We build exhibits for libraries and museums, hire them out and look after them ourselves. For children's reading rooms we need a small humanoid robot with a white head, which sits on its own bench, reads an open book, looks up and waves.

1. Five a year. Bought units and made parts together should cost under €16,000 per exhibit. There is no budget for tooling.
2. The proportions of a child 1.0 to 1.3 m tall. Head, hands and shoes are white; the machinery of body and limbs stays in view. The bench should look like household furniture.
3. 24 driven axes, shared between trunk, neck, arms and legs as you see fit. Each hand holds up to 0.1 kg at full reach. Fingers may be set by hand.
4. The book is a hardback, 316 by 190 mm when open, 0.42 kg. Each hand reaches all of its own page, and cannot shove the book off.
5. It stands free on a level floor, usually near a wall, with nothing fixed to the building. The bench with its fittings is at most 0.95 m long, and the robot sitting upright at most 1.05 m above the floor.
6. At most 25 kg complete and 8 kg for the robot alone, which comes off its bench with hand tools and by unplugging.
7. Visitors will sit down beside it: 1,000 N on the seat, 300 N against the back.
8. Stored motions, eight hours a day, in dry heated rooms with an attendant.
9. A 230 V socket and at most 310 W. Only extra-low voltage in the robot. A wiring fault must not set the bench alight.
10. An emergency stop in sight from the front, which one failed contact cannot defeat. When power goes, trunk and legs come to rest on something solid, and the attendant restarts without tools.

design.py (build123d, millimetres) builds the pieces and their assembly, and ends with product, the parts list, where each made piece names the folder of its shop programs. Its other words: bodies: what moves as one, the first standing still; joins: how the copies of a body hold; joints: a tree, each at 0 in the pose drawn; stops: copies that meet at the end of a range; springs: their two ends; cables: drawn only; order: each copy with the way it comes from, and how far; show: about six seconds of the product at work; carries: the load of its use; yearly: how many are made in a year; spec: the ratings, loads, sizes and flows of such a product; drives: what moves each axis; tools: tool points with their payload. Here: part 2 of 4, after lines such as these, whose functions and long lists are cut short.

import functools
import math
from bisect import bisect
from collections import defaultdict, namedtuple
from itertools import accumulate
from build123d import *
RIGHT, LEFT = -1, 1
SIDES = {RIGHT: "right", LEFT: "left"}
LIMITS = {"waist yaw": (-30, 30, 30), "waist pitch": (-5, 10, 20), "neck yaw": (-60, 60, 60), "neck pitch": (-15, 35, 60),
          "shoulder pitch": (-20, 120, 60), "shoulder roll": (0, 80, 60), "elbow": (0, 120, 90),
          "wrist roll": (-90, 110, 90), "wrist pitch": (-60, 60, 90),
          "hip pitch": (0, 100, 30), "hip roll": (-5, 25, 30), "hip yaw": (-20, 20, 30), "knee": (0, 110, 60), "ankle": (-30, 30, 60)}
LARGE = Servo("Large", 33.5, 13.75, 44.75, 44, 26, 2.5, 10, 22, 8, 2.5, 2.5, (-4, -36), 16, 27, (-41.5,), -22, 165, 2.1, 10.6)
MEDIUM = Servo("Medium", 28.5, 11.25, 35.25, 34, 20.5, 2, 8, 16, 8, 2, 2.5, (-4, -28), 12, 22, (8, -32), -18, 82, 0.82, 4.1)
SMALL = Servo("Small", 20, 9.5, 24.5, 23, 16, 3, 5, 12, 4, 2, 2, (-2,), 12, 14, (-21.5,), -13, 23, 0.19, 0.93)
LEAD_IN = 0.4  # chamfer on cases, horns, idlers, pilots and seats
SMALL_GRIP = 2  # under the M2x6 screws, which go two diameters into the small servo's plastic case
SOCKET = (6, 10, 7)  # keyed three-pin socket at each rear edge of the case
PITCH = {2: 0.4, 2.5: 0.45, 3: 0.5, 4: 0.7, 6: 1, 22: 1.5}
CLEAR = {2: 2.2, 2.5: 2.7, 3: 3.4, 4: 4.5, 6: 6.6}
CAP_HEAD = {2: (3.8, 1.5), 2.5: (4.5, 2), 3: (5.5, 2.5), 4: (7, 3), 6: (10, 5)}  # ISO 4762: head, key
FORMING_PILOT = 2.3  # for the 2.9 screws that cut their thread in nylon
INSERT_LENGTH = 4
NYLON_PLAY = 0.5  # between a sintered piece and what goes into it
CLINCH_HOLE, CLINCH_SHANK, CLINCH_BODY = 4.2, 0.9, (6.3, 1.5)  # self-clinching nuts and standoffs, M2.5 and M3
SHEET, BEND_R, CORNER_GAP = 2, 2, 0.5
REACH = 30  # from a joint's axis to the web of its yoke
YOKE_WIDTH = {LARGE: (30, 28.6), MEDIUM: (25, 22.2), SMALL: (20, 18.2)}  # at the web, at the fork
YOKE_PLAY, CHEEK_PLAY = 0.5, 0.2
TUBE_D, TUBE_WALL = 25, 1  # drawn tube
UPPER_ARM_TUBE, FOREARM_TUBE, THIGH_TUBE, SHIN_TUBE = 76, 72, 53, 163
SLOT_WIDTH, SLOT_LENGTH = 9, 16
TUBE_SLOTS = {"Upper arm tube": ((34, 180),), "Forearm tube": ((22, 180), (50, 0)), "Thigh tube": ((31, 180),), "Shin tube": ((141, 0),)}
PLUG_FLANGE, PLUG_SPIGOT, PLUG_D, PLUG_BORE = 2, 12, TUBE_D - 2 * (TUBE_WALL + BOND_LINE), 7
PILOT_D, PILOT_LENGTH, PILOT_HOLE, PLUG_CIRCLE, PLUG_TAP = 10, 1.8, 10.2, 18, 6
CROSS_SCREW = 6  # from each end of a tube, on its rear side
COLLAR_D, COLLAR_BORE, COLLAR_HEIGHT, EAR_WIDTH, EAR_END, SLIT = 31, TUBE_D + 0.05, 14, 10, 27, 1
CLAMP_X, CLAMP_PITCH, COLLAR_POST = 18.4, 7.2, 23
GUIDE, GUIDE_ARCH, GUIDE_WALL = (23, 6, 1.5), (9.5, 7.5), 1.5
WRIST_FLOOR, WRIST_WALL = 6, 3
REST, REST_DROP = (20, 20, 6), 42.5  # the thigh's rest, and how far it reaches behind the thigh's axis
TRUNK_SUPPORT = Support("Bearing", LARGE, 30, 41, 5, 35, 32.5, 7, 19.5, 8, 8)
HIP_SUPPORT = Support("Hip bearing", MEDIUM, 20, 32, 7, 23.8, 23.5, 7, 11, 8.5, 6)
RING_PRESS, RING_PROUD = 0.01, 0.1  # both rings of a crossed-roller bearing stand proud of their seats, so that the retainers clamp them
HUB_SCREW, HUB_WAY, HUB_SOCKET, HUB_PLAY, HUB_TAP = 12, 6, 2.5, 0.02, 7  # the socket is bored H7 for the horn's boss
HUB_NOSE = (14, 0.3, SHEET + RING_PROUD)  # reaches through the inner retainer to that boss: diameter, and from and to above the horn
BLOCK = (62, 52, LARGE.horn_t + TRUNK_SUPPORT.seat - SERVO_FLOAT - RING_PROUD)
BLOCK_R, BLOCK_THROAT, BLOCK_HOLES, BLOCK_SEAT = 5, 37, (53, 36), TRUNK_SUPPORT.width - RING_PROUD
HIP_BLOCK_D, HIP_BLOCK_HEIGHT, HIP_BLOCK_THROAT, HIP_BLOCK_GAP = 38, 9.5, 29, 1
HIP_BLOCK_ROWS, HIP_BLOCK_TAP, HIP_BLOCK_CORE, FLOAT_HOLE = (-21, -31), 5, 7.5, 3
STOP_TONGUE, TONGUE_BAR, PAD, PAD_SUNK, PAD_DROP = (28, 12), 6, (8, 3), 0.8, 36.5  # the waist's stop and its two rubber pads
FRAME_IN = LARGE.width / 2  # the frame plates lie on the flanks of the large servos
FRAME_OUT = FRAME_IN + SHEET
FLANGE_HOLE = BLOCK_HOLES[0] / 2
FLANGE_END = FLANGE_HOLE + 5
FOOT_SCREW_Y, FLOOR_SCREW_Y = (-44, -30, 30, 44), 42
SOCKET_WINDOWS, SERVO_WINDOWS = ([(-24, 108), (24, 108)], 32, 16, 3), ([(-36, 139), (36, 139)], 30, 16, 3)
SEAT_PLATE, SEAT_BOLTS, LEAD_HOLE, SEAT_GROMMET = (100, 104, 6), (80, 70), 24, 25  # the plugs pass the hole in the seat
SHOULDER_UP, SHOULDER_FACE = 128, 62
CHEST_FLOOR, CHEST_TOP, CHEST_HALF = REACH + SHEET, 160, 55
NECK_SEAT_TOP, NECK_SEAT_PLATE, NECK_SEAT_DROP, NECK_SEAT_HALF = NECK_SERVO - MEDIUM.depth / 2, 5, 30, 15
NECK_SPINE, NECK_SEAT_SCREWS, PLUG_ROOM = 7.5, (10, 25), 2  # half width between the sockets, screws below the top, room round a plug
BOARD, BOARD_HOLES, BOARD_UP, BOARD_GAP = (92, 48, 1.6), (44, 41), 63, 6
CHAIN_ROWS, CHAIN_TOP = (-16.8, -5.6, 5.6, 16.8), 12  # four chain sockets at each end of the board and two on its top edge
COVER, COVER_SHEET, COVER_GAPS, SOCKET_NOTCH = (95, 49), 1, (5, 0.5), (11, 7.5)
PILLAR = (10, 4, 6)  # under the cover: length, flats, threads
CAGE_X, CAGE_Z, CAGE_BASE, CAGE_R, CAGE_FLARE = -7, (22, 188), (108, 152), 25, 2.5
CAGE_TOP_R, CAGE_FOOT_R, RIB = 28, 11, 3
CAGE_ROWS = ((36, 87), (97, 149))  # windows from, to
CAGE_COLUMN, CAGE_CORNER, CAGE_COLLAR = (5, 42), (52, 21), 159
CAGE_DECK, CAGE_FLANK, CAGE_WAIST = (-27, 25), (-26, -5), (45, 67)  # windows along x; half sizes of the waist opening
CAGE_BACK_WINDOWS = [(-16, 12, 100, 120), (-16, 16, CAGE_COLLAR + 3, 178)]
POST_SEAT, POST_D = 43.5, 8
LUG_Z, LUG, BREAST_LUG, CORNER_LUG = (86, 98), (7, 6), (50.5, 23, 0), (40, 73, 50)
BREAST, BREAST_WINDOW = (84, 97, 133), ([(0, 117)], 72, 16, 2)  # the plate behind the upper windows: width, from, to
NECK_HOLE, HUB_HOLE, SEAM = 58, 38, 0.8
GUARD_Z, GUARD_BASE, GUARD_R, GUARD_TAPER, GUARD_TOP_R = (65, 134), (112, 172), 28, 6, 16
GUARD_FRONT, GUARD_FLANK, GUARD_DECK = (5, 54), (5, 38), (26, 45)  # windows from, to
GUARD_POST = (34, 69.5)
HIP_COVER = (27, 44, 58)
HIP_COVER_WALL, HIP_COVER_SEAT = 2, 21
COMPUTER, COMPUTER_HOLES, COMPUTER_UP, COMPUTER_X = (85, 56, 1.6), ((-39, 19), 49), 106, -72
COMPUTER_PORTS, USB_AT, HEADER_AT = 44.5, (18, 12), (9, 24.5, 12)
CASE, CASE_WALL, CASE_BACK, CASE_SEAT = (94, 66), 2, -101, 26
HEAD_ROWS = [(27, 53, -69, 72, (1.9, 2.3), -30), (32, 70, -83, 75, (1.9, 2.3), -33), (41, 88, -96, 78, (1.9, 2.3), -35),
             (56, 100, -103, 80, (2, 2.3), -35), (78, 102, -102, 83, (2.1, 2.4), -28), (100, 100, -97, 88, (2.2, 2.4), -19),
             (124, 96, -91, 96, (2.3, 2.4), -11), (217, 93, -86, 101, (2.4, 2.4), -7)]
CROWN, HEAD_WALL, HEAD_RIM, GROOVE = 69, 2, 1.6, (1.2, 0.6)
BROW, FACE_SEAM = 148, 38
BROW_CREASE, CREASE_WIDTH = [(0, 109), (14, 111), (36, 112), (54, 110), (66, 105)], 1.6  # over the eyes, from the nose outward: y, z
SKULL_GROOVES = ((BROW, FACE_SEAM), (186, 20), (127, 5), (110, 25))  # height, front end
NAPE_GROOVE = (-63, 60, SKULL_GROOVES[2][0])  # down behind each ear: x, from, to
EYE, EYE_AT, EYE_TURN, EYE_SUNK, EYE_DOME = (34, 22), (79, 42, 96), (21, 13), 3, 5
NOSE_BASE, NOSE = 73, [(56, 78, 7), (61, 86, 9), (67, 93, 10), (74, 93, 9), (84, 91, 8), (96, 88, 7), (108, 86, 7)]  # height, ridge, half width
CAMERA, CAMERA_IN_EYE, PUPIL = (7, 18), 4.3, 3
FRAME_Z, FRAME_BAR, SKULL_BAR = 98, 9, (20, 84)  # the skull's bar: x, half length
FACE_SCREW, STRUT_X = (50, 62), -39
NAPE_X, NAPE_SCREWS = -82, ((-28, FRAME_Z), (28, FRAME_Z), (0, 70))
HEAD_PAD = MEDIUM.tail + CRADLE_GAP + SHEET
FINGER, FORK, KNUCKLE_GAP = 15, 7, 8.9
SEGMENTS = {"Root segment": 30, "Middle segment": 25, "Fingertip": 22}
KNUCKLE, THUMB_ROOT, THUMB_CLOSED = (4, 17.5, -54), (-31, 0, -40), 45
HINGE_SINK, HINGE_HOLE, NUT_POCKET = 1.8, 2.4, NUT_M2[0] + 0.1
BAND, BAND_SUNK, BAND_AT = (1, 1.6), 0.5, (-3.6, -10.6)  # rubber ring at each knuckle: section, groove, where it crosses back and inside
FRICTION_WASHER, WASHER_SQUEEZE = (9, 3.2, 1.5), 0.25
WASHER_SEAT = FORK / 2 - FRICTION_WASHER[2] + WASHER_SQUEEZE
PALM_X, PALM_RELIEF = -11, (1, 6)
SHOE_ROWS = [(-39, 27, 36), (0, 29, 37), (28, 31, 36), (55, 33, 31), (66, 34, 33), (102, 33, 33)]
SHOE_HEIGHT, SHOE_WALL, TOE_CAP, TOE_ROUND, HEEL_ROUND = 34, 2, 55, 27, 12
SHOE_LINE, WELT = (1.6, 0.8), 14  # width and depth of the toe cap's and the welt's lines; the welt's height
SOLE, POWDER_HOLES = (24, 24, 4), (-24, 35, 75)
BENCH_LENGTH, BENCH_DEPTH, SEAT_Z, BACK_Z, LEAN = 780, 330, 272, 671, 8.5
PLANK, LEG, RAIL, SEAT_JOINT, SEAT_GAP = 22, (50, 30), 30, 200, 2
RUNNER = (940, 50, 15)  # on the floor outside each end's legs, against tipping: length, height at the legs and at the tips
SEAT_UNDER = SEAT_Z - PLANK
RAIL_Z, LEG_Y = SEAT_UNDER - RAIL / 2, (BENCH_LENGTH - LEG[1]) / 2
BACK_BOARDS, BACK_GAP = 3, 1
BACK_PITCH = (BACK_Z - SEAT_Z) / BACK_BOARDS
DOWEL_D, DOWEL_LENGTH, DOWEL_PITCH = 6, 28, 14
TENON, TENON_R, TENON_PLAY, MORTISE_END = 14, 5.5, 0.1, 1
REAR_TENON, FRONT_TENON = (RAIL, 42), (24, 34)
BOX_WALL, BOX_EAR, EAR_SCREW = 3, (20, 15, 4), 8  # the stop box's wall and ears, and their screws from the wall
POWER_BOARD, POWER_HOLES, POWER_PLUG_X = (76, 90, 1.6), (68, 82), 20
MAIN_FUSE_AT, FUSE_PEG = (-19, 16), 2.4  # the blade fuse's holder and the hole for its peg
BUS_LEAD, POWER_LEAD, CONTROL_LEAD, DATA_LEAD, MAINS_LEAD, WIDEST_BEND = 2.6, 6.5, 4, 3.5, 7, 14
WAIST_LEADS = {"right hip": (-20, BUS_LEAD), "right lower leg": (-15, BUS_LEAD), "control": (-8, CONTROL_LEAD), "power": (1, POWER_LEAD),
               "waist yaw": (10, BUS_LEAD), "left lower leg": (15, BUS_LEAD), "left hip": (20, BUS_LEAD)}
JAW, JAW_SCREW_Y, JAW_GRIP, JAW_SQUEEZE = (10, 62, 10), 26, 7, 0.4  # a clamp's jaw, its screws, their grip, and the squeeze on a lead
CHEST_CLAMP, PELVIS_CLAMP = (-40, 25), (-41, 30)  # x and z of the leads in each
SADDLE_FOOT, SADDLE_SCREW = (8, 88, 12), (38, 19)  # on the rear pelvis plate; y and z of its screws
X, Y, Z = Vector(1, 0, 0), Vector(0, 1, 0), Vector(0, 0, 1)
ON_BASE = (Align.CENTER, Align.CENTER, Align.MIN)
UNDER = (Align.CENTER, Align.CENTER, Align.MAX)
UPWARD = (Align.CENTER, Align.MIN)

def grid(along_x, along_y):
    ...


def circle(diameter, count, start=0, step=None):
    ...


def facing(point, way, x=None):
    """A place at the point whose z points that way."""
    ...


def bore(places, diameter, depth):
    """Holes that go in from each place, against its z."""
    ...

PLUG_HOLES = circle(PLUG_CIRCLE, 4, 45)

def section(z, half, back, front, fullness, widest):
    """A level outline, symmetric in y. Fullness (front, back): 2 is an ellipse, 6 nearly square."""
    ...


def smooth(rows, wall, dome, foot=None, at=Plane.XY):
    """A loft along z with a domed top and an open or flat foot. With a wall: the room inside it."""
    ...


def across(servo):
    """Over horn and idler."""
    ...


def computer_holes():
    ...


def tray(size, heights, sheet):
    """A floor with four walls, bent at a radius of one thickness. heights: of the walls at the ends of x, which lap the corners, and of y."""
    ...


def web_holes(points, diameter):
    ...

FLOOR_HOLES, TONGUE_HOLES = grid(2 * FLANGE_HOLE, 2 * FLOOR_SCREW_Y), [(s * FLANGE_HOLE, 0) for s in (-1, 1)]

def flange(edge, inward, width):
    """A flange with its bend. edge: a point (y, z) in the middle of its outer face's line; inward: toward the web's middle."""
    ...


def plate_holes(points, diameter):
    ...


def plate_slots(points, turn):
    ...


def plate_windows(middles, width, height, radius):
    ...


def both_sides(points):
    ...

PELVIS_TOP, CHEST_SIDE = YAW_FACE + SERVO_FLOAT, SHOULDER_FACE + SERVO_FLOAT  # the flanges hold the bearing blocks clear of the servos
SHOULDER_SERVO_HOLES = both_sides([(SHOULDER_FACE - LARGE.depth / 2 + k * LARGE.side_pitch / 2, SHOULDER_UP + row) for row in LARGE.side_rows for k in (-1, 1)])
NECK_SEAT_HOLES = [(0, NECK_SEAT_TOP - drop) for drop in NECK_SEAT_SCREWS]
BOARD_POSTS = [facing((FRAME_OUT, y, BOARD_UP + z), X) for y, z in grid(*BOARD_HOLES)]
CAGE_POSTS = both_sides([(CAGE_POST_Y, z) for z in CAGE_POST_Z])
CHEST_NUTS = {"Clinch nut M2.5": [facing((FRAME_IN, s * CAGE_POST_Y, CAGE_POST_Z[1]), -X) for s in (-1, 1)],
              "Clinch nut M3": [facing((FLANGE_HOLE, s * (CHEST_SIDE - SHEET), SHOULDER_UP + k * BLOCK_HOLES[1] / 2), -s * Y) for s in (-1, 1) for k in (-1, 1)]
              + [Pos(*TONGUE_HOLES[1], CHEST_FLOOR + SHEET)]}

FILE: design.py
def make_chest_plate():
    with BuildPart() as plate:
        with BuildSketch(Plane.YZ.offset(FRAME_IN)) as web:
            with Locations((0, CHEST_FLOOR + BEND_R + SHEET)):
                Rectangle(2 * CHEST_HALF, CHEST_TOP - CHEST_FLOOR - BEND_R - SHEET, align=UPWARD)
            with Locations((0, NECK_SEAT_TOP - NECK_SEAT_PLATE)):
                Rectangle(2 * NECK_SEAT_HALF + 2, 50, align=UPWARD, mode=Mode.SUBTRACT)
            fillet(web.vertices().group_by(Axis.Y)[-1], 3)
            plate_windows([(0, BOARD_UP)], BOARD[0] - 16, BOARD[1] - 18, 8)
            plate_windows(*SOCKET_WINDOWS)
            for s in (-1, 1):  # open ways from these windows up to the sockets of the neck's yaw servo
                inner, outer, low = s * (SOCKET_WINDOWS[0][1][0] - SOCKET_WINDOWS[1] / 2), s * (NECK_SEAT_HALF + 1), SOCKET_WINDOWS[0][1][1]
                with Locations(((inner + outer) / 2, low)):
                    Rectangle(abs(outer - inner), NECK_SEAT_TOP - low, align=UPWARD, mode=Mode.SUBTRACT)
                for corner in ((inner, NECK_SEAT_TOP - NECK_SEAT_PLATE), (outer, low + SOCKET_WINDOWS[2] / 2)):
                    fillet(web.vertices().sort_by_distance(corner)[0], 2)
            plate_windows(*SERVO_WINDOWS)
        extrude(amount=SHEET)
        add(flange((0, CHEST_FLOOR), (0, 1), 2 * CHEST_HALF))
        for s in (-1, 1):
            add(flange((s * CHEST_SIDE, SHOULDER_UP), (-s, 0), BLOCK[1] - 4))
        plate_slots(SHOULDER_SERVO_HOLES, 0)
        plate_holes(NECK_SEAT_HOLES, 3.2)
        bore([Pos(FLANGE_HOLE, s * FLOOR_SCREW_Y, CHEST_FLOOR + SHEET) for s in (-1, 1)], CLEAR[3], SHEET)
        for holes in (*CHEST_NUTS.values(), BOARD_POSTS):
            bore(holes, CLINCH_HOLE, SHEET)
    return plate.part


SEAT_PLATE_TAPS = [((s * FLANGE_HOLE, y), 3) for s in (-1, 1) for y in FOOT_SCREW_Y] + [(p, 6) for p in grid(*SEAT_BOLTS)]


def make_seat_plate():
    with BuildPart() as plate:
        with BuildSketch():
            RectangleRounded(*SEAT_PLATE[:2], 6)
            Circle(SEAT_GROMMET / 2, mode=Mode.SUBTRACT)
            for point, d in SEAT_PLATE_TAPS:
                with Locations(point):
                    Circle(d / 2, mode=Mode.SUBTRACT)
        extrude(amount=SEAT_PLATE[2])
    return plate.part


def make_sole_plate():
    """The nut plate under the ankle."""
    with BuildPart() as plate:
        with BuildSketch():
            RectangleRounded(*SOLE[:2], 6)
            with Locations(PLUG_HOLES):
                Circle(2.5 / 2, mode=Mode.SUBTRACT)
        extrude(amount=SOLE[2])
    return plate.part


def block_outline():
    with BuildSketch() as outline:
        RectangleRounded(*BLOCK[:2], BLOCK_R)
        Circle(BLOCK_THROAT / 2, mode=Mode.SUBTRACT)
        with Locations(grid(*BLOCK_HOLES)):
            Circle(CLEAR[3] / 2, mode=Mode.SUBTRACT)
    return outline.sketch


def make_retainer():
    with BuildPart() as retainer:
        extrude(block_outline(), amount=SHEET)
    return retainer.part


def make_inner_retainer():
    """Lies on the horn; the hub's screws clamp the bearing's inner ring between it and the hub's shoulder."""
    with BuildPart() as retainer:
        Cylinder(TRUNK_SUPPORT.hub_d / 2, SHEET, align=ON_BASE)
        web_holes([(0, 0)], HUB_NOSE[0] + 0.3)
        web_holes(circle(LARGE.circle, 4, 45), CLEAR[LARGE.horn_screw])
    return retainer.part


# ================================================================ machined pieces
def make_bearing_block():
    with BuildPart() as block:
        extrude(block_outline(), amount=BLOCK[2])
        bore([Pos(0, 0, BLOCK[2])], TRUNK_SUPPORT.d, BLOCK_SEAT)  # H7 for the crossed-roller bearing
        chamfer(block.faces().sort_by(Axis.Z)[-1].edges().filter_by(GeomType.CIRCLE).sort_by(SortBy.RADIUS)[-1], LEAD_IN)
    return block.part


def hip_block_outline():
    with BuildSketch() as outline:
        Circle(HIP_BLOCK_D / 2)
        Rectangle(MEDIUM.width, MEDIUM.tail, align=(Align.CENTER, Align.MAX))
        fillet(outline.vertices().filter_by_position(Axis.Y, -HIP_BLOCK_D / 2, -1), 6.5)
        fillet(outline.vertices().group_by(Axis.Y)[0], 1.5)
    return outline.sketch


HIP_SEAT_D, HIP_SEAT_DEPTH = HIP_SUPPORT.d - RING_PRESS, MEDIUM.horn_t + HIP_SUPPORT.width - HIP_BLOCK_GAP
HIP_BLOCK_SCREWS = [facing((s * MEDIUM.width / 2, row, HIP_BLOCK_HEIGHT / 2), s * X) for s in (-1, 1) for row in HIP_BLOCK_ROWS]


def make_hip_bearing_block():
    """Stands between the arms of the thigh's cradle, with z = 0 toward the servo, and takes the lower leg's bending off its shaft."""
    with BuildPart() as block:
        extrude(hip_block_outline(), amount=HIP_BLOCK_HEIGHT)
        bore([Pos(0, 0, HIP_BLOCK_HEIGHT)], HIP_BLOCK_THROAT, HIP_BLOCK_HEIGHT)
        bore([facing((0, 0, 0), -Z)], HIP_SEAT_D, HIP_SEAT_DEPTH)  # N7 for the 6804
        chamfer(block.faces().sort_by(Axis.Z)[0].inner_wires()[0].edges(), LEAD_IN)
        bore(HIP_BLOCK_SCREWS, 2.5 - PITCH[2.5], HIP_BLOCK_CORE)
        bore(HIP_BLOCK_SCREWS, 2.5, HIP_BLOCK_TAP)
    return block.part


def hub_holes(support, start):
    """On the hub's outer face: from 45 degrees its own sunk screws, from 0 the threads for the bracket."""
    return [Pos(x, y, support.hub_length) for x, y in circle(support.servo.circle, 4, start)]


def hub_sink(support):
    return CAP_HEAD[support.servo.horn_screw][0] + 0.5


def bearing_hub(support, nose=None):
    """Centres on the horn's boss, carries the bearing, and centres the bracket on a pilot of its own."""
    screw, top, pilot_top = support.servo.horn_screw, support.hub_length, support.hub_length + PILOT_LENGTH
    socket, seat, body, pilot, way = (d / 2 for d in (support.servo.boss_d + HUB_PLAY, support.bore + RING_PRESS, support.hub_d, PILOT_D, HUB_WAY))
    neck, tip, step = nose or (0, 0, 0)
    stub = [(neck / 2 - LEAD_IN, tip), (neck / 2, tip + LEAD_IN), (neck / 2, step)] if nose else []
    with BuildPart() as hub:
        with BuildSketch(Plane.XZ):
            Polygon((socket + LEAD_IN, tip), *stub, (seat - LEAD_IN, step), (seat, step + LEAD_IN), (seat, support.seat), (body, support.seat), (body, top), (pilot, top),
                    (pilot, pilot_top - LEAD_IN), (pilot - LEAD_IN, pilot_top), (way, pilot_top), (way, HUB_SOCKET), (socket, HUB_SOCKET), (socket, tip + LEAD_IN), align=None)
        revolve()
        bore(hub_holes(support, 45), CLEAR[screw], top)
        bore(hub_holes(support, 45), hub_sink(support), top - support.grip)
        bore(hub_holes(support, 0), screw - PITCH[screw], top)
        bore(hub_holes(support, 0), screw, HUB_TAP)
    return hub.part


def make_bearing_hub():
    return bearing_hub(TRUNK_SUPPORT, HUB_NOSE)


def make_hip_bearing_hub():
    return bearing_hub(HIP_SUPPORT)


def make_tube_plug():
    """The face that bears on a bracket is z = 0; the spigot goes up into the tube."""
    top, pilot, spigot, hole = PLUG_FLANGE + PLUG_SPIGOT, PILOT_D / 2, PLUG_D / 2, PLUG_BORE / 2
    with BuildPart() as plug:
        with BuildSketch(Plane.XZ):
            Polygon((hole, -PILOT_LENGTH), (pilot - 0.4, -PILOT_LENGTH), (pilot, 0.4 - PILOT_LENGTH), (pilot, 0), (TUBE_D / 2, 0), (TUBE_D / 2, PLUG_FLANGE),
                    (spigot, PLUG_FLANGE), (spigot, top - 0.6), (spigot - 0.6, top), (hole, top), align=None)
        revolve()
        mouths = [facing((x, y, 0), -Z) for x, y in PLUG_HOLES]
        bore(mouths, 2.5 - PITCH[2.5], top)
        bore(mouths, 2.5, PLUG_TAP)
        bore([facing((-spigot, 0, PLUG_FLANGE + CROSS_SCREW), -X)], 3, spigot)
    return plug.part


def cross_holes(length):
    return [facing((-TUBE_D / 2, 0, -z), -X) for z in (CROSS_SCREW, length - CROSS_SCREW)]


def limb_tube(length, slots):
    """Hangs down from z = 0."""
    with BuildPart() as tube:
        Cylinder(TUBE_D / 2, length, align=UNDER)
        Hole(TUBE_D / 2 - TUBE_WALL)
        bore(cross_holes(length), CLEAR[3], 4)
        for z, turn in slots:
            with BuildSketch(Plane.YZ.rotated((0, 0, turn))):
                with Locations((0, -z)):
                    SlotOverall(SLOT_LENGTH, SLOT_WIDTH, rotation=90)
            extrude(amount=TUBE_D, mode=Mode.SUBTRACT)
    return tube.part


def make_upper_arm_tube():
    return limb_tube(UPPER_ARM_TUBE, TUBE_SLOTS["Upper arm tube"])


def make_forearm_tube():
    return limb_tube(FOREARM_TUBE, TUBE_SLOTS["Forearm tube"])


def make_thigh_tube():
    return limb_tube(THIGH_TUBE, TUBE_SLOTS["Thigh tube"])


def make_shin_tube():
    return limb_tube(SHIN_TUBE, TUBE_SLOTS["Shin tube"])


def collar_outline():
    with BuildSketch() as outline:
        Circle(COLLAR_D / 2)
        Rectangle(EAR_END, EAR_WIDTH, align=(Align.MIN, Align.CENTER))
        fillet(outline.vertices().filter_by_position(Axis.X, 1, COLLAR_D / 2 - 0.1), 2.1)
        fillet(outline.vertices().group_by(Axis.X)[-1], 1)
    return outline.sketch


CLAMP_SCREWS = [facing((CLAMP_X, EAR_WIDTH / 2, k * CLAMP_PITCH / 2), Y) for k in (-1, 1)]
COLLAR_POST_AT = facing((COLLAR_POST, EAR_WIDTH / 2, 0), Y)


def make_spring_collar():
    """A slit clamp round the tube. Screws and spring post enter its ear from +y."""
    with BuildPart() as collar:
        extrude(collar_outline(), amount=COLLAR_HEIGHT / 2, both=True)
        Hole(COLLAR_BORE / 2)
        bore(CLAMP_SCREWS, 2.5, EAR_WIDTH)
        bore(CLAMP_SCREWS, CLEAR[2.5], EAR_WIDTH / 2)
        bore([COLLAR_POST_AT], 2.5, EAR_WIDTH)
        Box(EAR_END, SLIT, COLLAR_HEIGHT, align=(Align.MIN, Align.CENTER, Align.CENTER), mode=Mode.SUBTRACT)
    return collar.part


def bare_board(size, holes, hole):
    with BuildPart() as board:
        with BuildSketch():
            RectangleRounded(*size[:2], 2)
            with Locations(grid(*holes)):
                Circle(hole / 2, mode=Mode.SUBTRACT)
        extrude(amount=size[2])
    return board.part


def make_bus_board():
    return bare_board(BOARD, BOARD_HOLES, CLEAR[2.5])


COVER_SCREWS = [facing((x, y, 0), -Z) for x, y in grid(*BOARD_HOLES)]


def make_board_cover():
    """Keeps fingers, keys and coins off the servo rail and its fuses. Its front is z = 0; the sockets close the gaps in its skirts."""
    board, (wide, high) = COVER_SHEET + PILLAR[0], SOCKET_NOTCH
    with BuildPart() as cover:
        add(tray(COVER, [board - gap for gap in COVER_GAPS], COVER_SHEET))
        with Locations([(s * CHAIN_TOP, COVER[1] / 2, board) for s in (-1, 1)]):
            Box(wide, 4 * COVER_SHEET, high, align=UNDER, mode=Mode.SUBTRACT)
        bore(COVER_SCREWS, CLEAR[2.5], COVER_SHEET)
    return cover.part


def make_power_board():
    with BuildPart() as board:
        add(bare_board(POWER_BOARD, POWER_HOLES, 3.2))
        bore([Pos(*MAIN_FUSE_AT, POWER_BOARD[2])], FUSE_PEG, POWER_BOARD[2])
    return board.part


# ================================================================ sintered nylon: guards and frames
def cage_body(wall):
    with BuildPart() as body:
        with BuildSketch(Plane.XY.offset(CAGE_Z[0] + wall)):
            with Locations((CAGE_X, 0)):
                RectangleRounded(CAGE_BASE[0] - 2 * wall, CAGE_BASE[1] - 2 * wall, CAGE_R - wall)
        with BuildSketch(Plane.XY.offset(CAGE_Z[1] - wall)):
            grow = (CAGE_Z[1] - CAGE_Z[0]) * math.tan(math.radians(CAGE_FLARE)) - wall
            with Locations((CAGE_X, 0)):
                RectangleRounded(CAGE_BASE[0] + 2 * grow, CAGE_BASE[1] + 2 * grow, CAGE_R + grow)
        loft(ruled=True)
        fillet(body.edges().group_by(Axis.Z)[-1], CAGE_TOP_R - wall)
        fillet(body.edges().group_by(Axis.Z)[0], CAGE_FOOT_R - wall)
    return body.part


def windows(plane, spans, depth, radius=4):
    """Rounded windows (u from, u to, v from, v to), cut from the plane outward."""
    with BuildPart() as cutters:
        with BuildSketch(plane):
            for u0, u1, v0, v1 in spans:
                with Locations(((u0 + u1) / 2, (v0 + v1) / 2)):
                    RectangleRounded(abs(u1 - u0), v1 - v0, radius)
        extrude(amount=depth)
    add(cutters.part, mode=Mode.SUBTRACT)


def lattice_posts(way, points):
    """Pillars from the frame plate out to the wall."""
    with BuildPart() as posts:
        with Locations([facing((way * FRAME_OUT, y, z), way * X) for y, z in points]):
            Cylinder(POST_D / 2, 70, align=ON_BASE)
    return posts.part


def post_holes(way, points):
    bore([facing((way * 90, y, z), way * X) for y, z in points], 5.2, 90 - POST_SEAT)
    bore([facing((way * 90, y, z), way * X) for y, z in points], 2.9, 90 - FRAME_IN)


def ribcage_half(way):
    """way: 1 for the front, -1 for the back."""
    corner_y, corner_x = CAGE_CORNER
    ahead = Plane.YZ.offset(CAGE_X + way * (corner_x - CAGE_X))
    with BuildPart() as cage:
        add(cage_body(0))
        add(cage_body(RIB) - lattice_posts(way, CAGE_POSTS), mode=Mode.SUBTRACT)
        split(bisect_by=Plane.YZ.offset(way * SEAM / 2), keep=Keep.TOP if way > 0 else Keep.BOTTOM)
        # Openings for waist, neck and shoulder hubs
        windows(Plane.XY.offset(CAGE_Z[0] - 1), [(CAGE_X - CAGE_WAIST[0], CAGE_X + CAGE_WAIST[0], -CAGE_WAIST[1], CAGE_WAIST[1])], RIB + 4, 16)
        bore([Pos(0, 0, CAGE_Z[1] + 1)], NECK_HOLE, 10)
        bore([facing((0, s * 90, SHOULDER_UP), s * Y) for s in (-1, 1)], HUB_HOLE, 20)
        # Shoulder deck, flank, corner and breast windows
        for s in (-1, 1):
            windows(Plane.XZ.offset(s * SHOULDER_FACE), [(*CAGE_DECK, CAGE_COLLAR + 3, 200)], s * 38, 5)
        windows(Plane.XZ.offset(-100), [(*CAGE_FLANK, *CAGE_ROWS[0])], 200)
        windows(ahead, [(s * corner_y, s * 110, *row) for s in (-1, 1) for row in CAGE_ROWS], way * 50)
        if way > 0:
            windows(ahead, [(s * CAGE_COLUMN[0], s * CAGE_COLUMN[1], *row) for s in (-1, 1) for row in CAGE_ROWS], 50)
            windows(ahead, [(-CAGE_COLUMN[1], CAGE_COLUMN[1], CAGE_COLLAR, 200)], 50)
        else:
            windows(ahead, [(s * CAGE_COLUMN[0], s * CAGE_COLUMN[1], CAGE_ROWS[0][0], 68) for s in (-1, 1)], -50)
            windows(ahead, CAGE_BACK_WINDOWS, -50)
        post_holes(way, CAGE_POSTS)
    return cage.part


BREAST_LUGS, CORNER_LUGS = ([Pos(x, s * y, z) * Rot(0, 0, s * turn) * facing((0, 0, 0), X) for s in (-1, 1) for z in LUG_Z] for x, y, turn in (BREAST_LUG, CORNER_LUG))
BREAST_FRAME = facing((BREAST_LUG[0] - LUG[1] - SHEET, 0, 0), X, Y)
BREAST_TAPS = [Pos(s * BREAST_LUG[1], z, SHEET) for s in (-1, 1) for z in LUG_Z]


def make_ribcage_front():
    with BuildPart() as cage:
        add(ribcage_half(1))
        with Locations(BREAST_LUGS + CORNER_LUGS):
            Cylinder(LUG[0] / 2, LUG[1], align=UNDER)
        bore(BREAST_LUGS, 2.9, LUG[1])
        bore(CORNER_LUGS, 3.5, LUG[1])
    return cage.part


def make_breast_plate():
    """A frame of sheet behind the upper windows, with two tabs down to the lugs of the middle rib."""
    width, low, high = BREAST
    with BuildPart() as plate:
        with BuildSketch():
            with Locations((0, low)):
                RectangleRounded(width, high - low, 3, align=UPWARD)
            with Locations([(s * BREAST_LUG[1], sum(LUG_Z) / 2) for s in (-1, 1)]):
                SlotCenterToCenter(LUG_Z[1] - LUG_Z[0], LUG[0] + 1, rotation=90)
            plate_windows(*BREAST_WINDOW)
        extrude(amount=SHEET)
        bore(BREAST_TAPS, 2.5, SHEET)
    return plate.part


COMPUTER_FRAME = facing((COMPUTER_X, 0, COMPUTER_UP), -X, -Y)


def make_ribcage_back():
    mounts = [COMPUTER_FRAME * Pos(x, y) for x, y in computer_holes()]
    with BuildPart() as cage:
        add(ribcage_half(-1))
        with Locations(mounts):  # bosses for the computer
            Cylinder(3.5, 11, align=UNDER)
        bore(mounts, 3.5, INSERT_LENGTH + 2)
    return cage.part


def guard_body(wall):
    with BuildPart() as body:
        with BuildSketch(Plane.XY.offset(GUARD_Z[0] - wall)):
            RectangleRounded(GUARD_BASE[0] - 2 * wall, GUARD_BASE[1] - 2 * wall, GUARD_R - wall)
        extrude(amount=GUARD_Z[1] - GUARD_Z[0], taper=GUARD_TAPER)
        fillet(body.edges().group_by(Axis.Z)[-1], GUARD_TOP_R - wall)
    return body.part


def make_pelvis_guard():
    """Front and back are the same piece."""
    posts = both_sides([GUARD_POST])
    low, high = GUARD_Z[0] + 12, GUARD_Z[1] - 21
    with BuildPart() as guard:
        add(guard_body(0))
        add(guard_body(RIB) - lattice_posts(1, posts), mode=Mode.SUBTRACT)
        split(bisect_by=Plane.YZ.offset(SEAM / 2))
        windows(Plane.YZ.offset(36), [(s * GUARD_FRONT[0], s * GUARD_FRONT[1], low, high) for s in (-1, 1)], 40)
        windows(Plane.XZ.offset(-100), [(*GUARD_FLANK, low, high)], 200)
        windows(Plane.XY.offset(GUARD_Z[1] - 11), [(-BLOCK[0] / 2 - 2, BLOCK[0] / 2 + 2, -BLOCK[1] / 2 - 3, BLOCK[1] / 2 + 3)], 12, 6)
        windows(Plane.XY.offset(GUARD_Z[1] - 11), [(*GUARD_DECK, *sorted(s * y for y in GUARD_FRONT)) for s in (-1, 1)], 12)
        post_holes(1, posts)
    return guard.part


HIP_COVER_SCREWS = [facing((-HIP_COVER_SEAT, k * LARGE.side_pitch / 2, -LARGE.side_rows[0]), -X) for k in (-1, 1)]


def make_hip_cover():
    """Lies on the rear flank of the hip's pitch servo, at x = 0, and takes the lead in from above."""
    deep, wide, high = HIP_COVER
    behind = (Align.MAX, Align.CENTER, Align.CENTER)
    with BuildPart() as cover:
        Box(*HIP_COVER, align=behind)
        fillet(cover.edges().filter_by_position(Axis.X, -deep - 1, -1), 4)
        Box(deep - HIP_COVER_WALL, wide - 2 * HIP_COVER_WALL, high - 2 * HIP_COVER_WALL, align=behind, mode=Mode.SUBTRACT)
        feet = [place * Pos(0, 0, -HIP_COVER_SEAT) for place in HIP_COVER_SCREWS]
        with Locations(feet):
            Cylinder(POST_D / 2, deep - 1, align=ON_BASE)
        mouths = [place * Pos(0, 0, deep) for place in feet]
        bore(mouths, 5.2, deep - HIP_COVER_SEAT)
        bore(mouths, 2.9, deep)
        windows(Plane.XY.offset(high / 2 - 6), [(-20, -5, -19.5, 19.5)], 7, 1.5)
    return cover.part


def make_computer_case():
    """Drawn on the computer's own frame: its underside is z = 0."""
    height, skirt = COMPUTER_X - CASE_BACK, 4
    mounts = [Pos(x, y, height) for x, y in computer_holes()]
    with BuildPart() as case:
        with BuildSketch(Plane.XY.offset(-skirt)):
            RectangleRounded(*CASE, 6)
        extrude(amount=height + skirt)
        fillet(case.edges().group_by(Axis.Z)[-1], 3)
        with BuildSketch(Plane.XY.offset(-skirt)):
            RectangleRounded(CASE[0] - 2 * CASE_WALL, CASE[1] - 2 * CASE_WALL, 6 - CASE_WALL)
        extrude(amount=height + skirt - CASE_WALL, mode=Mode.SUBTRACT)
        with Locations(mounts):
            Cylinder(3.6, height - COMPUTER[2], align=UNDER)
        bore(mounts, 5.2, height - CASE_SEAT)
        bore(mounts, 2.9, height)
        windows(Plane.XY.offset(height - 4), [(x - 1.5, x + 1.5, -16, 16) for x in range(-30, 31, 10)], 5, 1.4)
        # Openings for the sockets and for the lead to the pin header
        windows(Plane.YZ.offset(COMPUTER_PORTS), [(-26.5, 26.5, 0.5, 18)], 5, 1.5)
        windows(Plane.XZ.offset(-CASE[1] / 2 - 1), [(HEADER_AT[0] - 6, HEADER_AT[0] + 6, -2 * skirt, 18)], CASE_WALL + 1.5, 3)
    return case.part


GUIDE_SCREWS = [Pos(k * LARGE.side_pitch / 2, 0, GUIDE[2]) for k in (-1, 1)]


def make_lead_guide():
    """A saddle that holds the arm's lead to the flank of the roll servo."""
    wide, high = GUIDE_ARCH
    with BuildPart() as guide:
        Box(*GUIDE, align=ON_BASE)
        for wall, mode in ((0, Mode.ADD), (GUIDE_WALL, Mode.SUBTRACT)):
            with BuildSketch(Plane.XZ):
                RectangleRounded(wide - 2 * wall, 2 * (high - wall), 3.5 - wall)
                split(bisect_by=Plane.XZ, keep=Keep.BOTTOM)
            extrude(amount=GUIDE[1] / 2, both=True, mode=mode)
        bore(GUIDE_SCREWS, 2.8, GUIDE[2])
    return guide.part


REST_SCREWS = [Pos(0, k * MEDIUM.side_pitch / 2, REST[2]) for k in (-1, 1)]


def make_thigh_rest():
    """Lies on the outer cheek of the thigh's cradle and lands on the seat when the hip goes limp."""
    with BuildPart() as rest:
        with BuildSketch():
            with Locations((-REST_DROP - MEDIUM.side_rows[1], 0)):
                RectangleRounded(*REST[:2], 4, align=(Align.MIN, Align.CENTER))
        extrude(amount=REST[2])
        fillet(rest.edges().group_by(Axis.Z)[-1], 1)
        bore(REST_SCREWS, 2.9, REST[2])
    return rest.part


def make_neck_seat():
    """In the chest's frame. The yaw servo stands on it, tail to the rear; its plugs go in from below, through a notch on each side."""
    holes = [facing((row, s * MEDIUM.face_pitch / 2, NECK_SEAT_TOP - NECK_SEAT_PLATE), -Z) for row in MEDIUM.face_rows for s in (-1, 1)]
    with BuildPart() as seat:
        with Locations((0, 0, NECK_SEAT_TOP)):
            Box(2 * FRAME_IN, 2 * NECK_SPINE, NECK_SEAT_DROP, align=UNDER)
        with Locations(((FRAME_IN - MEDIUM.tail - 1) / 2, 0, NECK_SEAT_TOP)):
            Box(FRAME_IN + MEDIUM.tail + 1, 2 * NECK_SEAT_HALF, NECK_SEAT_PLATE, align=UNDER)
        notch = [MEDIUM.socket_y + k * (SOCKET[1] / 2 + PLUG_ROOM) for k in (-1, 1)]
        windows(Plane.XY.offset(NECK_SEAT_TOP), [(*notch, *sorted((s * NECK_SPINE, s * 2 * NECK_SEAT_HALF))) for s in (-1, 1)], -NECK_SEAT_PLATE, 1.5)
        bore([Pos(0, 0, NECK_SEAT_TOP)], 12, MEDIUM.horn_t + 1)
        bore(holes, 2.9, NECK_SEAT_PLATE)
        bore([facing((s * FRAME_IN, y, z), s * X) for s in (-1, 1) for y, z in NECK_SEAT_HOLES], FORMING_PILOT, 10)
    return seat.part


# A clamp's jaws meet on z = 0, and the leads pass along x
CHEST_JAW, PELVIS_JAW = facing((CHEST_CLAMP[0], 0, CHEST_CLAMP[1]), -X, Z), Pos(PELVIS_CLAMP[0], 0, PELVIS_CLAMP[1])
JAW_SCREWS = [Pos(0, s * JAW_SCREW_Y) for s in (-1, 1)]
SADDLE_SCREWS = [facing((-FRAME_OUT - SADDLE_FOOT[0], y, z), -X) for y, z in both_sides([SADDLE_SCREW])]


def lead_grooves(place):
    """A groove with flared mouths for each lead that crosses the waist."""
    end, flare = JAW[0] / 2, 0.8
    with BuildPart() as grooves:
        for y, d in WAIST_LEADS.values():
            r = (d - JAW_SQUEEZE) / 2
            with BuildSketch():
                Polygon((-end, y), (end, y), (end, y + r + flare), (end - 2 * flare, y + r), (2 * flare - end, y + r), (-end, y + r + flare), align=None)
            revolve(axis=Axis((0, y, 0), X))
    add(place * grooves.part, mode=Mode.SUBTRACT)


def fixed_jaw(place):
    with Locations(place):
        Box(*JAW, align=UNDER)
    lead_grooves(place)
    bore([place * hole for hole in JAW_SCREWS], 4, INSERT_LENGTH + 2)


def make_lead_clamp():
    """The loose jaw of both clamps."""
    mouths = [hole * Pos(0, 0, JAW[2]) for hole in JAW_SCREWS]
    with BuildPart() as jaw:
        Box(*JAW, align=ON_BASE)
        fillet(jaw.edges().group_by(Axis.Z)[-1], 0.5)
        lead_grooves(Location())
        bore(mouths, CAP_HEAD[3][0] + NYLON_PLAY, JAW[2] - JAW_GRIP)
        bore(mouths, CLEAR[3], JAW[2])
    return jaw.part


def make_lead_saddle():
    """In the pelvis's frame: it carries the fixed jaw of the lower clamp, behind the window of the rear plate."""
    behind = (Align.MAX, Align.CENTER, Align.CENTER)
    with BuildPart() as saddle:
        with Locations((-FRAME_OUT, 0, SADDLE_SCREW[1])):
            Box(*SADDLE_FOOT, align=behind)
            fillet(saddle.edges().filter_by(Axis.X), 3)
            Box(JAW[0] / 2 - PELVIS_CLAMP[0] - FRAME_OUT, JAW[1], SADDLE_FOOT[2], align=behind)
        fixed_jaw(PELVIS_JAW)
        bore(SADDLE_SCREWS, CLEAR[3], SADDLE_FOOT[0])
    return saddle.part


# Each pad meets a cheek of the waist's cradle at one end of the pitch range: the rear one as the trunk leans forward
PAD_SEATS = [Rot(0, -angle, 0) * facing((way * (LARGE.width / 2 + CHEEK_PLAY - PAD[1]), 0, -PAD_DROP), way * X, Z)
             for angle, way in zip(LIMITS["waist pitch"][:2], (1, -1))]
TONGUE_SCREWS = [facing((x, y, REACH - TONGUE_BAR), -Z) for x, y in TONGUE_HOLES]

def make_waist_stop():
    """In the chest's frame: a tongue that hangs from its floor between the twin servos, and holds the trunk up without power.
    Its rear end is the fixed jaw of the leads' upper clamp."""
    root, thick = STOP_TONGUE
    front, rear = ([(seat * Pos(k * (PAD[0] / 2 + 1), 0, PAD_SUNK)).position for k in (1, -1)] for seat in PAD_SEATS)
    tip = [(p.X, p.Z) for p in front + rear[::-1]]
    under = REACH - TONGUE_BAR
    with BuildPart() as stop:
        with BuildSketch(Plane.XZ) as side:
            Polygon((-FLANGE_END, REACH), (FLANGE_END, REACH), (FLANGE_END, under), (root / 2, under), *tip, (-root / 2, under), (-FLANGE_END, under), align=None)
            for s in (-1, 1):
                fillet(side.vertices().sort_by_distance((s * root / 2, under))[0], 8)
        extrude(amount=thick / 2, both=True, dir=Y)
        with BuildSketch(Plane.XY.offset(under)):
            gusset = [(CHEST_CLAMP[0] + JAW[2], JAW[1] / 2), (-root / 2, thick / 2)]
            Polygon(*[(x, -y) for x, y in gusset], *gusset[::-1], align=None)
        extrude(amount=TONGUE_BAR)
        fixed_jaw(CHEST_JAW)
        bore([seat * Pos(0, 0, PAD_SUNK) for seat in PAD_SEATS], PAD[0] + NYLON_PLAY, PAD_SUNK)
        bore(TONGUE_SCREWS, CLEAR[3], TONGUE_BAR)
    return stop.part


SOCKET_SCREWS = [facing((SMALL.side_rows[0], SMALL.width / 2, WRIST_FLOOR + (SMALL.depth + k * SMALL.side_pitch) / 2), Y) for k in (-1, 1)]


def make_wrist_socket():
    """The tube's end is z = 0, the spigot goes down into it, and the roll servo stands above with its tail to -x."""
    top = WRIST_FLOOR + SMALL.depth
    half, tube_bore = SMALL.width / 2 + WRIST_WALL, TUBE_D / 2 - TUBE_WALL
    with BuildPart() as socket:
        with BuildSketch():
            with Locations((half, 0)):
                RectangleRounded(half + SMALL.tail + WRIST_WALL, 2 * half, 3, align=(Align.MAX, Align.CENTER))
        extrude(amount=top)
        Cylinder(tube_bore - NYLON_PLAY / 2, PLUG_SPIGOT, align=UNDER)
        chamfer(socket.edges().group_by(Axis.Z)[0], 0.6)
        with PolarLocations(tube_bore - 1, 4, 45):  # ribs that the tube shaves to its bore
            Cylinder(1, PLUG_SPIGOT - 2, align=UNDER)
        with Locations(((SMALL.nose - SMALL.tail) / 2, -NYLON_PLAY / 2, WRIST_FLOOR)):  # the screws draw the servo onto the wall at +y
            Box(SMALL.nose + SMALL.tail + NYLON_PLAY, SMALL.width + NYLON_PLAY, top, align=ON_BASE, mode=Mode.SUBTRACT)
        bore([Pos(0, 0, WRIST_FLOOR)], 10, SMALL.horn_t + 0.5)
        windows(Plane.XZ.offset(-half), [(SMALL.socket_y - 6, SMALL.socket_y + 6, WRIST_FLOOR - 0.5, WRIST_FLOOR + 8)], 2 * half, 1.5)
        mouths = [hole * Pos(0, 0, WRIST_WALL) for hole in SOCKET_SCREWS]
        bore(mouths, 4.4, WRIST_WALL - SMALL_GRIP)
        bore(mouths, 2.4, WRIST_WALL)
        bore([facing((-PLUG_D / 2, 0, -CROSS_SCREW), -X)], FORMING_PILOT, 11)
    return socket.part


# ================================================================ head
@functools.cache
def head_body(wall):
    return smooth(HEAD_ROWS, wall, CROWN)


def eye_place(side):
    """On the face, with z looking out and x level."""
    x, y, z = EYE_AT
    return Pos(x, side * y, z) * Rot(0, 0, side * EYE_TURN[0]) * Rot(0, EYE_TURN[1], 0) * facing((0, 0, 0), X, Y)


FACE_MOUNTS = [facing((FACE_SCREW[0], s * FACE_SCREW[1], FRAME_Z), s * Y) for s in (-1, 1)]
SKULL_MOUNTS = [facing((NAPE_X, y, z), -X) for y, z in NAPE_SCREWS]
SHELL_SEAT = 4


def shell_bosses(mounts):
    with BuildPart() as bosses:
        with Locations(mounts):
            Cylinder(5, 40, align=ON_BASE)
    return bosses.part


def shell_screw_holes(mounts):
    bore([m * Pos(0, 0, 50) for m in mounts], 6, 50 - SHELL_SEAT)
    bore([m * Pos(0, 0, 50) for m in mounts], CLEAR[3], 50)


def face_region(grow):
    with BuildPart() as region:
        with Locations((FACE_SEAM - grow, 0, BROW + grow)):
            Box(100, 240, 160, align=(Align.MIN, Align.CENTER, Align.MAX))
    return region.part


def neck_opening():
    """Trims the lower rim of a shell upright."""
    z, half, back, front, fullness, widest = HEAD_ROWS[0]
    extrude(Face(section(z - 1, half - HEAD_RIM, back + HEAD_RIM, front - HEAD_RIM, fullness, widest)), amount=6, dir=Z, mode=Mode.SUBTRACT)


def make_face_shell():
    with BuildPart() as backing:
        for side in SIDES:
            with BuildSketch(eye_place(side) * Pos(0, 0, -EYE_SUNK - 3)):
                Ellipse(EYE[0] / 2 + 2, EYE[1] / 2 + 2)
            extrude(amount=14)
        with Locations(eye_place(RIGHT)):  # sleeve for the camera
            Cylinder(CAMERA[0] / 2 + 2, EYE_SUNK + 10, align=UNDER)
    with BuildPart() as crease:
        with BuildSketch(Plane.YZ.offset(FACE_SEAM)):
            with BuildLine():
                line = [(-y, z) for y, z in BROW_CREASE[:0:-1]] + BROW_CREASE
                upper, lower = (Spline(*[(y, z + k * CREASE_WIDTH / 2) for y, z in line]) for k in (1, -1))
                for end in (0, 1):
                    Line(upper @ end, lower @ end)
            make_face()
        extrude(amount=70, dir=X)
    with BuildPart() as face:
        add(head_body(0))
        add(crease.part - head_body(GROOVE[1]), mode=Mode.SUBTRACT)
        for z, ridge, half in NOSE:
            with BuildSketch(Plane.XY.offset(z)):
                with BuildLine():
                    flank = [(NOSE_BASE + up * (ridge - NOSE_BASE), out * half) for up, out in ((0, 2.6), (0.35, 1.4), (0.8, 0.7))]
                    wings = Spline(*[(x, -y) for x, y in flank], (ridge, 0), *flank[::-1])
                    Polyline(wings @ 1, (NOSE_BASE - 8, 0), wings @ 0)
                make_face()
        loft()
        add(head_body(HEAD_WALL) - shell_bosses(FACE_MOUNTS) - backing.part, mode=Mode.SUBTRACT)
        neck_opening()
        add(face_region(-SEAM / 2), mode=Mode.INTERSECT)
        for side in SIDES:
            with BuildSketch(eye_place(side) * Pos(0, 0, -EYE_SUNK)):
                Ellipse((EYE[0] + NYLON_PLAY) / 2, (EYE[1] + NYLON_PLAY) / 2)
            extrude(amount=14, mode=Mode.SUBTRACT)
        bore([eye_place(RIGHT)], CAMERA[0] + NYLON_PLAY, 20)
        shell_screw_holes(FACE_MOUNTS)
    return face.part


def make_skull():
    width, depth = GROOVE
    with BuildPart() as lines:
        for z, front in SKULL_GROOVES:
            with Locations((front, 0, z)):
                Box(170, 240, width, align=(Align.MAX, Align.CENTER, Align.CENTER))
        with Locations([(-20, s * 62, 150) for s in (-1, 1)]):
            Box(110, width, 160, align=(Align.MAX, Align.CENTER, Align.CENTER))
        x, low, high = NAPE_GROOVE
        with Locations((x, 0, low)):
            Box(width, 240, high - low, align=ON_BASE)
    bar_x, bar_end = SKULL_BAR
    with BuildPart() as lugs:  # forks that slide onto the ends of the frame's bar
        with BuildSketch(Plane.XZ):
            with Locations((bar_x, FRAME_Z)):
                Rectangle(FRAME_BAR + 8, FRAME_BAR + 7)
        extrude(amount=bar_end + 20, both=True)
        with Locations((bar_x, 0, FRAME_Z)):
            Box(40, 2 * bar_end - 12, 40, mode=Mode.SUBTRACT)
        with BuildSketch(Plane.XZ):
            gap = (FRAME_BAR + NYLON_PLAY) / 2
            jaw = [(bar_x - gap, gap), (bar_x + gap, gap), (bar_x + gap + 5, gap + 2)]
            Polygon(*[(x, FRAME_Z - z) for x, z in jaw], *[(x, FRAME_Z + z) for x, z in jaw[::-1]], align=None)
        extrude(amount=bar_end + NYLON_PLAY, both=True, mode=Mode.SUBTRACT)
    with BuildPart() as skull:
        add(head_body(0))
        add(lines.part - head_body(depth), mode=Mode.SUBTRACT)
        add(head_body(HEAD_WALL) - shell_bosses(SKULL_MOUNTS) - lugs.part, mode=Mode.SUBTRACT)
        neck_opening()
        add(face_region(SEAM / 2), mode=Mode.SUBTRACT)
        shell_screw_holes(SKULL_MOUNTS)
    return skull.part


def make_eye():
    """A dark oval with half-shut lids; the pupil is open for a camera."""
    long, high = EYE[0] / 2, EYE[1] / 2
    with BuildPart() as eye:
        with BuildSketch():
            Ellipse(long, high)
        extrude(amount=EYE_SUNK)
        for f in (1, 0.9, 0.7, 0.4):
            with BuildSketch(Plane.XY.offset(EYE_SUNK + EYE_DOME * (1 - f * f))):
                Ellipse(long * f, high * f)
        loft()
        with Locations((0, 0, EYE_SUNK + EYE_DOME / 2)):
            Box(EYE[0], PUPIL + 0.4, EYE_DOME, align=ON_BASE, mode=Mode.SUBTRACT)
        Hole(PUPIL / 2)
        bore([facing((0, 0, 0), -Z)], CAMERA[0] + 0.3, CAMERA_IN_EYE)
    return eye.part


def make_head_frame():
    """Stands on the pitch servo's cradle and reaches out to the five shell screws and the skull's forks."""
    pad = [facing((x, y, HEAD_PAD), -Z) for x, y in PLUG_HOLES]
    with BuildPart() as frame:
        with BuildSketch(Plane.XY.offset(HEAD_PAD)):
            RectangleRounded(24, 24, 5)
        extrude(amount=8)
        with BuildSketch(Plane.XZ):
            Polygon((-10, HEAD_PAD + 8), (10, HEAD_PAD + 8), (FACE_SCREW[0] - 4, FRAME_Z), (STRUT_X, FRAME_Z), align=None)
            Polygon((-4, HEAD_PAD + 17), (5, HEAD_PAD + 17), (FACE_SCREW[0] - 22, FRAME_Z - 4), (STRUT_X + 15, FRAME_Z - 4), align=None, mode=Mode.SUBTRACT)
        extrude(amount=FRAME_BAR / 2, both=True)
        with BuildSketch(Plane.XY.offset(FRAME_Z)):
            with Locations((NAPE_X, 0)):
                Rectangle(FACE_SCREW[0] - NAPE_X, FRAME_BAR, align=(Align.MIN, Align.CENTER))
                Rectangle(FRAME_BAR, 2 * NAPE_SCREWS[1][0] + FRAME_BAR, align=(Align.MIN, Align.CENTER))
            for x, half in (FACE_SCREW, SKULL_BAR):
                with Locations((x, 0)):
                    Rectangle(FRAME_BAR, 2 * half)
        extrude(amount=FRAME_BAR / 2, both=True)
        with Locations((NAPE_X + FRAME_BAR / 2, 0, FRAME_Z)):
            Box(FRAME_BAR, FRAME_BAR, FRAME_Z - NAPE_SCREWS[2][1] + FRAME_BAR / 2, align=UNDER)
        bore(FACE_MOUNTS + SKULL_MOUNTS, 4, INSERT_LENGTH + 2)
        bore(pad, 3.5, INSERT_LENGTH + 2)
        bore([eye_place(RIGHT)], DATA_LEAD + 2.5, 48)
    return frame.part


# ================================================================ hands: fingers point to -z, the back of the hand is +x, hinges lie along y
def tongue():
    """Reaches from a shoulder to the next hinge, at the origin. It bears on the fork at -y, and holds a rubber washer at +y."""
    with BuildPart() as lug:
        with BuildSketch(Plane.XZ.offset(FORK / 2)):
            Circle(FINGER / 2)
            Rectangle(FINGER, KNUCKLE_GAP + 1, align=UPWARD)
            Circle(HINGE_HOLE / 2, mode=Mode.SUBTRACT)
        extrude(amount=NYLON_PLAY - FORK)
        bore([facing((0, FORK / 2, 0), Y)], FRICTION_WASHER[0] + NYLON_PLAY, FORK / 2 - WASHER_SEAT)
    return lug.part


@functools.cache
def make_finger_band():
    """A rubber ring that gives the finger grip, as it lies stretched in its slanting groove."""
    slant = math.atan2(BAND_AT[0] - BAND_AT[1], FINGER)
    inside = FINGER - 2 * BAND_SUNK
    with BuildPart() as band:
        with BuildSketch(Plane(Pos(0, 0, sum(BAND_AT) / 2) * Rot(0, -math.degrees(slant), 0))):
            RectangleRounded((inside + 2 * BAND[0]) / math.cos(slant), inside + 2 * BAND[0], 1.2)
            Rectangle(inside / math.cos(slant), inside, mode=Mode.SUBTRACT)
        extrude(amount=BAND[1] / 2, both=True, dir=Z)
    return band.part


def hinge_seats():
    """Either cheek takes the screw's head or its nut, in a hexagon that keeps the nut from turning."""
    return [facing((0, s * (FINGER / 2 - HINGE_SINK), 0), s * Y, X) for s in (-1, 1)]


def segment_fork():
    """Cuts the fork at the origin. Its square heel stops the finger when it is straight; the screw sets the washer's squeeze."""
    with Locations((0, 0, -KNUCKLE_GAP)):
        Box(2 * FINGER, FORK, 2 * FINGER, align=ON_BASE, mode=Mode.SUBTRACT)
    bore(hinge_seats(), HINGE_HOLE, FINGER / 2)
    with BuildSketch(*hinge_seats()) as pockets:
        RegularPolygon(NUT_POCKET / 2, 6, major_radius=False)
    extrude(pockets.sketch, amount=HINGE_SINK, mode=Mode.SUBTRACT)
    add(make_finger_band(), mode=Mode.SUBTRACT)


def finger_segment(length):
    half = FINGER / 2
    with BuildPart() as segment:
        with BuildSketch(Plane.XZ) as side:
            Polygon((-half, KNUCKLE_GAP - length), (half, KNUCKLE_GAP - length), (half, half), (-half, half), align=None)
            fillet(side.vertices().sort_by_distance((-half, half))[0], half)
        extrude(amount=half, both=True)
        with Locations((0, 0, -length)):
            add(tongue())
        segment_fork()
    return segment.part


def make_root_segment():
    return finger_segment(SEGMENTS["Root segment"])


def make_middle_segment():
    return finger_segment(SEGMENTS["Middle segment"])


def make_fingertip():
    half, length = FINGER / 2, SEGMENTS["Fingertip"]
    with BuildPart() as tip:
        with BuildSketch(Plane.XZ) as side:
            Polygon((-half, -length + 3), (-half + 2, -length), (-1, -length), (half, -KNUCKLE_GAP), (half, half), (-half, half), align=None)
            fillet(side.vertices().sort_by_distance((-half, half))[0], half)
        extrude(amount=half, both=True)
        segment_fork()
    return tip.part


def make_palm():
    """In the hand's frame: it clasps the tail of the wrist's pitch servo."""
    half, tail, face = FINGER / 2, -SMALL.tail - 0.3, SMALL.depth / 2
    front, back, cheek_out = KNUCKLE[2] + KNUCKLE_GAP, KNUCKLE[0] + half, face + SMALL_GRIP
    thumb_x, thumb_z = THUMB_ROOT[0], THUMB_ROOT[2] + KNUCKLE_GAP
    with BuildPart() as palm:
        with BuildSketch(Plane.XZ):
            Polygon((back, tail), (PALM_X, tail), (PALM_X, front + 9), (KNUCKLE[0] - half, front), (back, front), align=None)
        extrude(amount=KNUCKLE[1] + half, both=True)
        with BuildSketch(Plane.YZ.offset(PALM_X - 1)):
            for s in (-1, 1):
                Polygon((s * cheek_out, tail), (s * 26, tail), (s * 26, tail - 14), (s * cheek_out, tail - PALM_RELIEF[1]), align=None)
        extrude(amount=26, mode=Mode.SUBTRACT)
        with BuildSketch(Plane.XZ) as cheek:
            Polygon((back, tail), (back, tail + 8), (PALM_X, tail + 8), (PALM_X, tail), align=None)
            fillet(cheek.vertices().group_by(Axis.Y)[-1], 3)
        extrude(amount=cheek_out, both=True)
        with Locations((0, 0, tail)):
            Box(30, 2 * face, 10, align=ON_BASE, mode=Mode.SUBTRACT)
        with Locations([(0, s * (face - PALM_RELIEF[0] / 2), tail) for s in (-1, 1)]):  # slits let the cheeks spring onto the case
            Box(30, *PALM_RELIEF, align=UNDER, mode=Mode.SUBTRACT)
        with BuildSketch(Plane.XZ):  # the ball of the thumb, with the slope on which the closed thumb lands, short of its band
            slope = [(Pos(THUMB_ROOT) * Rot(0, -THUMB_CLOSED, 0) * Pos(half, 0, -along)).position for along in (5, 8.5)]
            Polygon((PALM_X, tail), (PALM_X - 4, tail + 6), (thumb_x - 1, tail + 4), (thumb_x - half, thumb_z + 4), (thumb_x - half, thumb_z),
                    (slope[0].X, thumb_z), *[(p.X, p.Z) for p in slope], (KNUCKLE[0] - half, front), align=None)
        extrude(amount=half, both=True)
        with Locations([(KNUCKLE[0], s * KNUCKLE[1], KNUCKLE[2]) for s in (-1, 1)] + [THUMB_ROOT]):
            add(tongue())
        bore([facing((k * SMALL.face_pitch / 2, s * cheek_out, SMALL.face_rows[0]), s * Y) for s in (-1, 1) for k in (-1, 1)], 2.4, SMALL_GRIP)
    return palm.part


# ================================================================ shoes: the sole is z = 0 and the ankle stands over the origin
@functools.cache
def shoe_body(wall):
    rows = [(x, half, 0, top, (4.5 if x < TOE_CAP else 3.2, 6), 11) for x, half, top in SHOE_ROWS]
    return smooth(rows, wall, TOE_ROUND, HEEL_ROUND, Plane(origin=(0, 0, 0), x_dir=Z, z_dir=X))


def make_shoe():
    width, depth = SHOE_LINE
    with BuildPart() as lines:
        with Locations((TOE_CAP, 0, 6)):
            Box(width, 80, 40, align=ON_BASE)
        with Locations((TOE_CAP, 0, WELT)):
            Box(110, 80, width / 2, align=(Align.MAX, Align.CENTER, Align.CENTER))
    with BuildPart() as inside:  # a pillar under the ankle, with a pad at each end
        with BuildSketch(Plane.XY.offset(-1)):
            RectangleRounded(21, 21, 4)
        extrude(amount=40)
        with BuildSketch(Plane.XY.offset(SHOE_HEIGHT - 3)):
            Rectangle(30, 70)
        extrude(amount=10)
        with BuildSketch(Plane.XY.offset(-1)):
            RectangleRounded(SOLE[0] + 5, SOLE[1] + 5, 8)
        extrude(amount=SOLE[2] + 3)
    with BuildPart() as shoe:
        add(shoe_body(0))
        add(lines.part - shoe_body(depth), mode=Mode.SUBTRACT)
        add(shoe_body(SHOE_WALL) - inside.part, mode=Mode.SUBTRACT)
        with BuildSketch(Plane.XY.offset(-1)):
            RectangleRounded(SOLE[0] + NYLON_PLAY, SOLE[1] + NYLON_PLAY, 6)
        extrude(amount=SOLE[2] + 1, mode=Mode.SUBTRACT)
        bore([facing((x, 0, -1), -Z) for x in POWDER_HOLES], 8, SOLE[2] + 4)
        with Locations((0, 0, SHOE_HEIGHT)):
            Box(YOKE_WIDTH[MEDIUM][0] + 0.6, across(MEDIUM) + 2 * (SHEET + YOKE_PLAY) + 0.6, 6, align=ON_BASE, mode=Mode.SUBTRACT)
        bore([Pos(x, y, SHOE_HEIGHT) for x, y in PLUG_HOLES], 2.9, SHOE_HEIGHT)
    return shoe.part


# ================================================================ bench: drawn in place, the rear legs' backs at x = 0
def leaning(x, z):
    """The point at height z on a face of the backrest that crosses the seat's level at x."""
    return x - (z - SEAT_Z) * math.tan(math.radians(LEAN)), z


BACK_NORMAL = Vector(math.cos(math.radians(LEAN)), 0, math.sin(math.radians(LEAN)))
INNER_Y = LEG_Y - LEG[1] / 2
FRONT_RAIL_X, REAR_RAIL_X, TOP_RAIL_Z = BENCH_DEPTH - RAIL / 2, LEG[0] / 2, BACK_Z - PLANK / 2
PAIR = (-DOWEL_PITCH / 2, DOWEL_PITCH / 2)


def tenon_at(side, front):
    """The middle of a tenon's root, with z out of the leg and x upright, and its height and length."""
    (height, length), x, way = (FRONT_TENON, BENCH_DEPTH - LEG[0], -X) if front else (REAR_TENON, LEG[0], X)
    return facing((x, side * LEG_Y, SEAT_UNDER - RAIL + height / 2), way, Z), height, length


def tenon_outline(height, play=0):
    with BuildSketch(mode=Mode.PRIVATE) as outline:
        RectangleRounded(height - play, TENON - play, TENON_R - play / 2)
    return outline.sketch


def long_rail_dowels(side, x):
    return [facing((x + k, side * INNER_Y, RAIL_Z), side * Y) for k in PAIR]


def top_rail_dowels(side):
    return [facing((leaning(LEG[0] / 2, TOP_RAIL_Z)[0] + 1.5 * k, side * INNER_Y, TOP_RAIL_Z), side * Y) for k in PAIR]


def seat_dowels(side, front):
    return [facing((x, side * LEG_Y, SEAT_UNDER), Z) for x in ((218, 256) if front else (85, 170))]


def back_dowels(side, board):
    points = [leaning(LEG[0], SEAT_Z + (board + share) * BACK_PITCH) for share in (0.25, 0.7)]
    return [facing((x, side * LEG_Y, z), BACK_NORMAL) for x, z in points]


def runner_dowels(side, front):
    middle = BENCH_DEPTH - LEG[0] / 2 if front else LEG[0] / 2
    return [facing((middle + k, side * BENCH_LENGTH / 2, RUNNER[1] / 2), side * Y) for k in PAIR]


def turned_round(places):
    return [p * Rot(180, 0, 0) for p in places]


def both_ends(dowels, *args):
    return [p for side in SIDES for p in dowels(side, *args)]


def rear_leg_holes(side):
    return (turned_round(long_rail_dowels(side, REAR_RAIL_X) + top_rail_dowels(side)) + runner_dowels(side, False)
            + [p for board in range(BACK_BOARDS) for p in back_dowels(side, board)])


def front_leg_holes(side):
    return turned_round(long_rail_dowels(side, FRONT_RAIL_X)) + runner_dowels(side, True)


def behind_backrest(y, z):
    """A place on the rear face of the back boards, with its z into the wood and its y down."""
    return facing((leaning(LEG[0], z)[0], y, z), BACK_NORMAL, -Y)


def back_board_place(board):
    x, z = leaning(0, SEAT_Z + board * BACK_PITCH)
    return Pos(x, 0, z - SEAT_Z)


def ear_holes(size):
    return [facing((s * (size[0] / 2 + EAR_SCREW), 0, 0), -Z) for s in (-1, 1)]
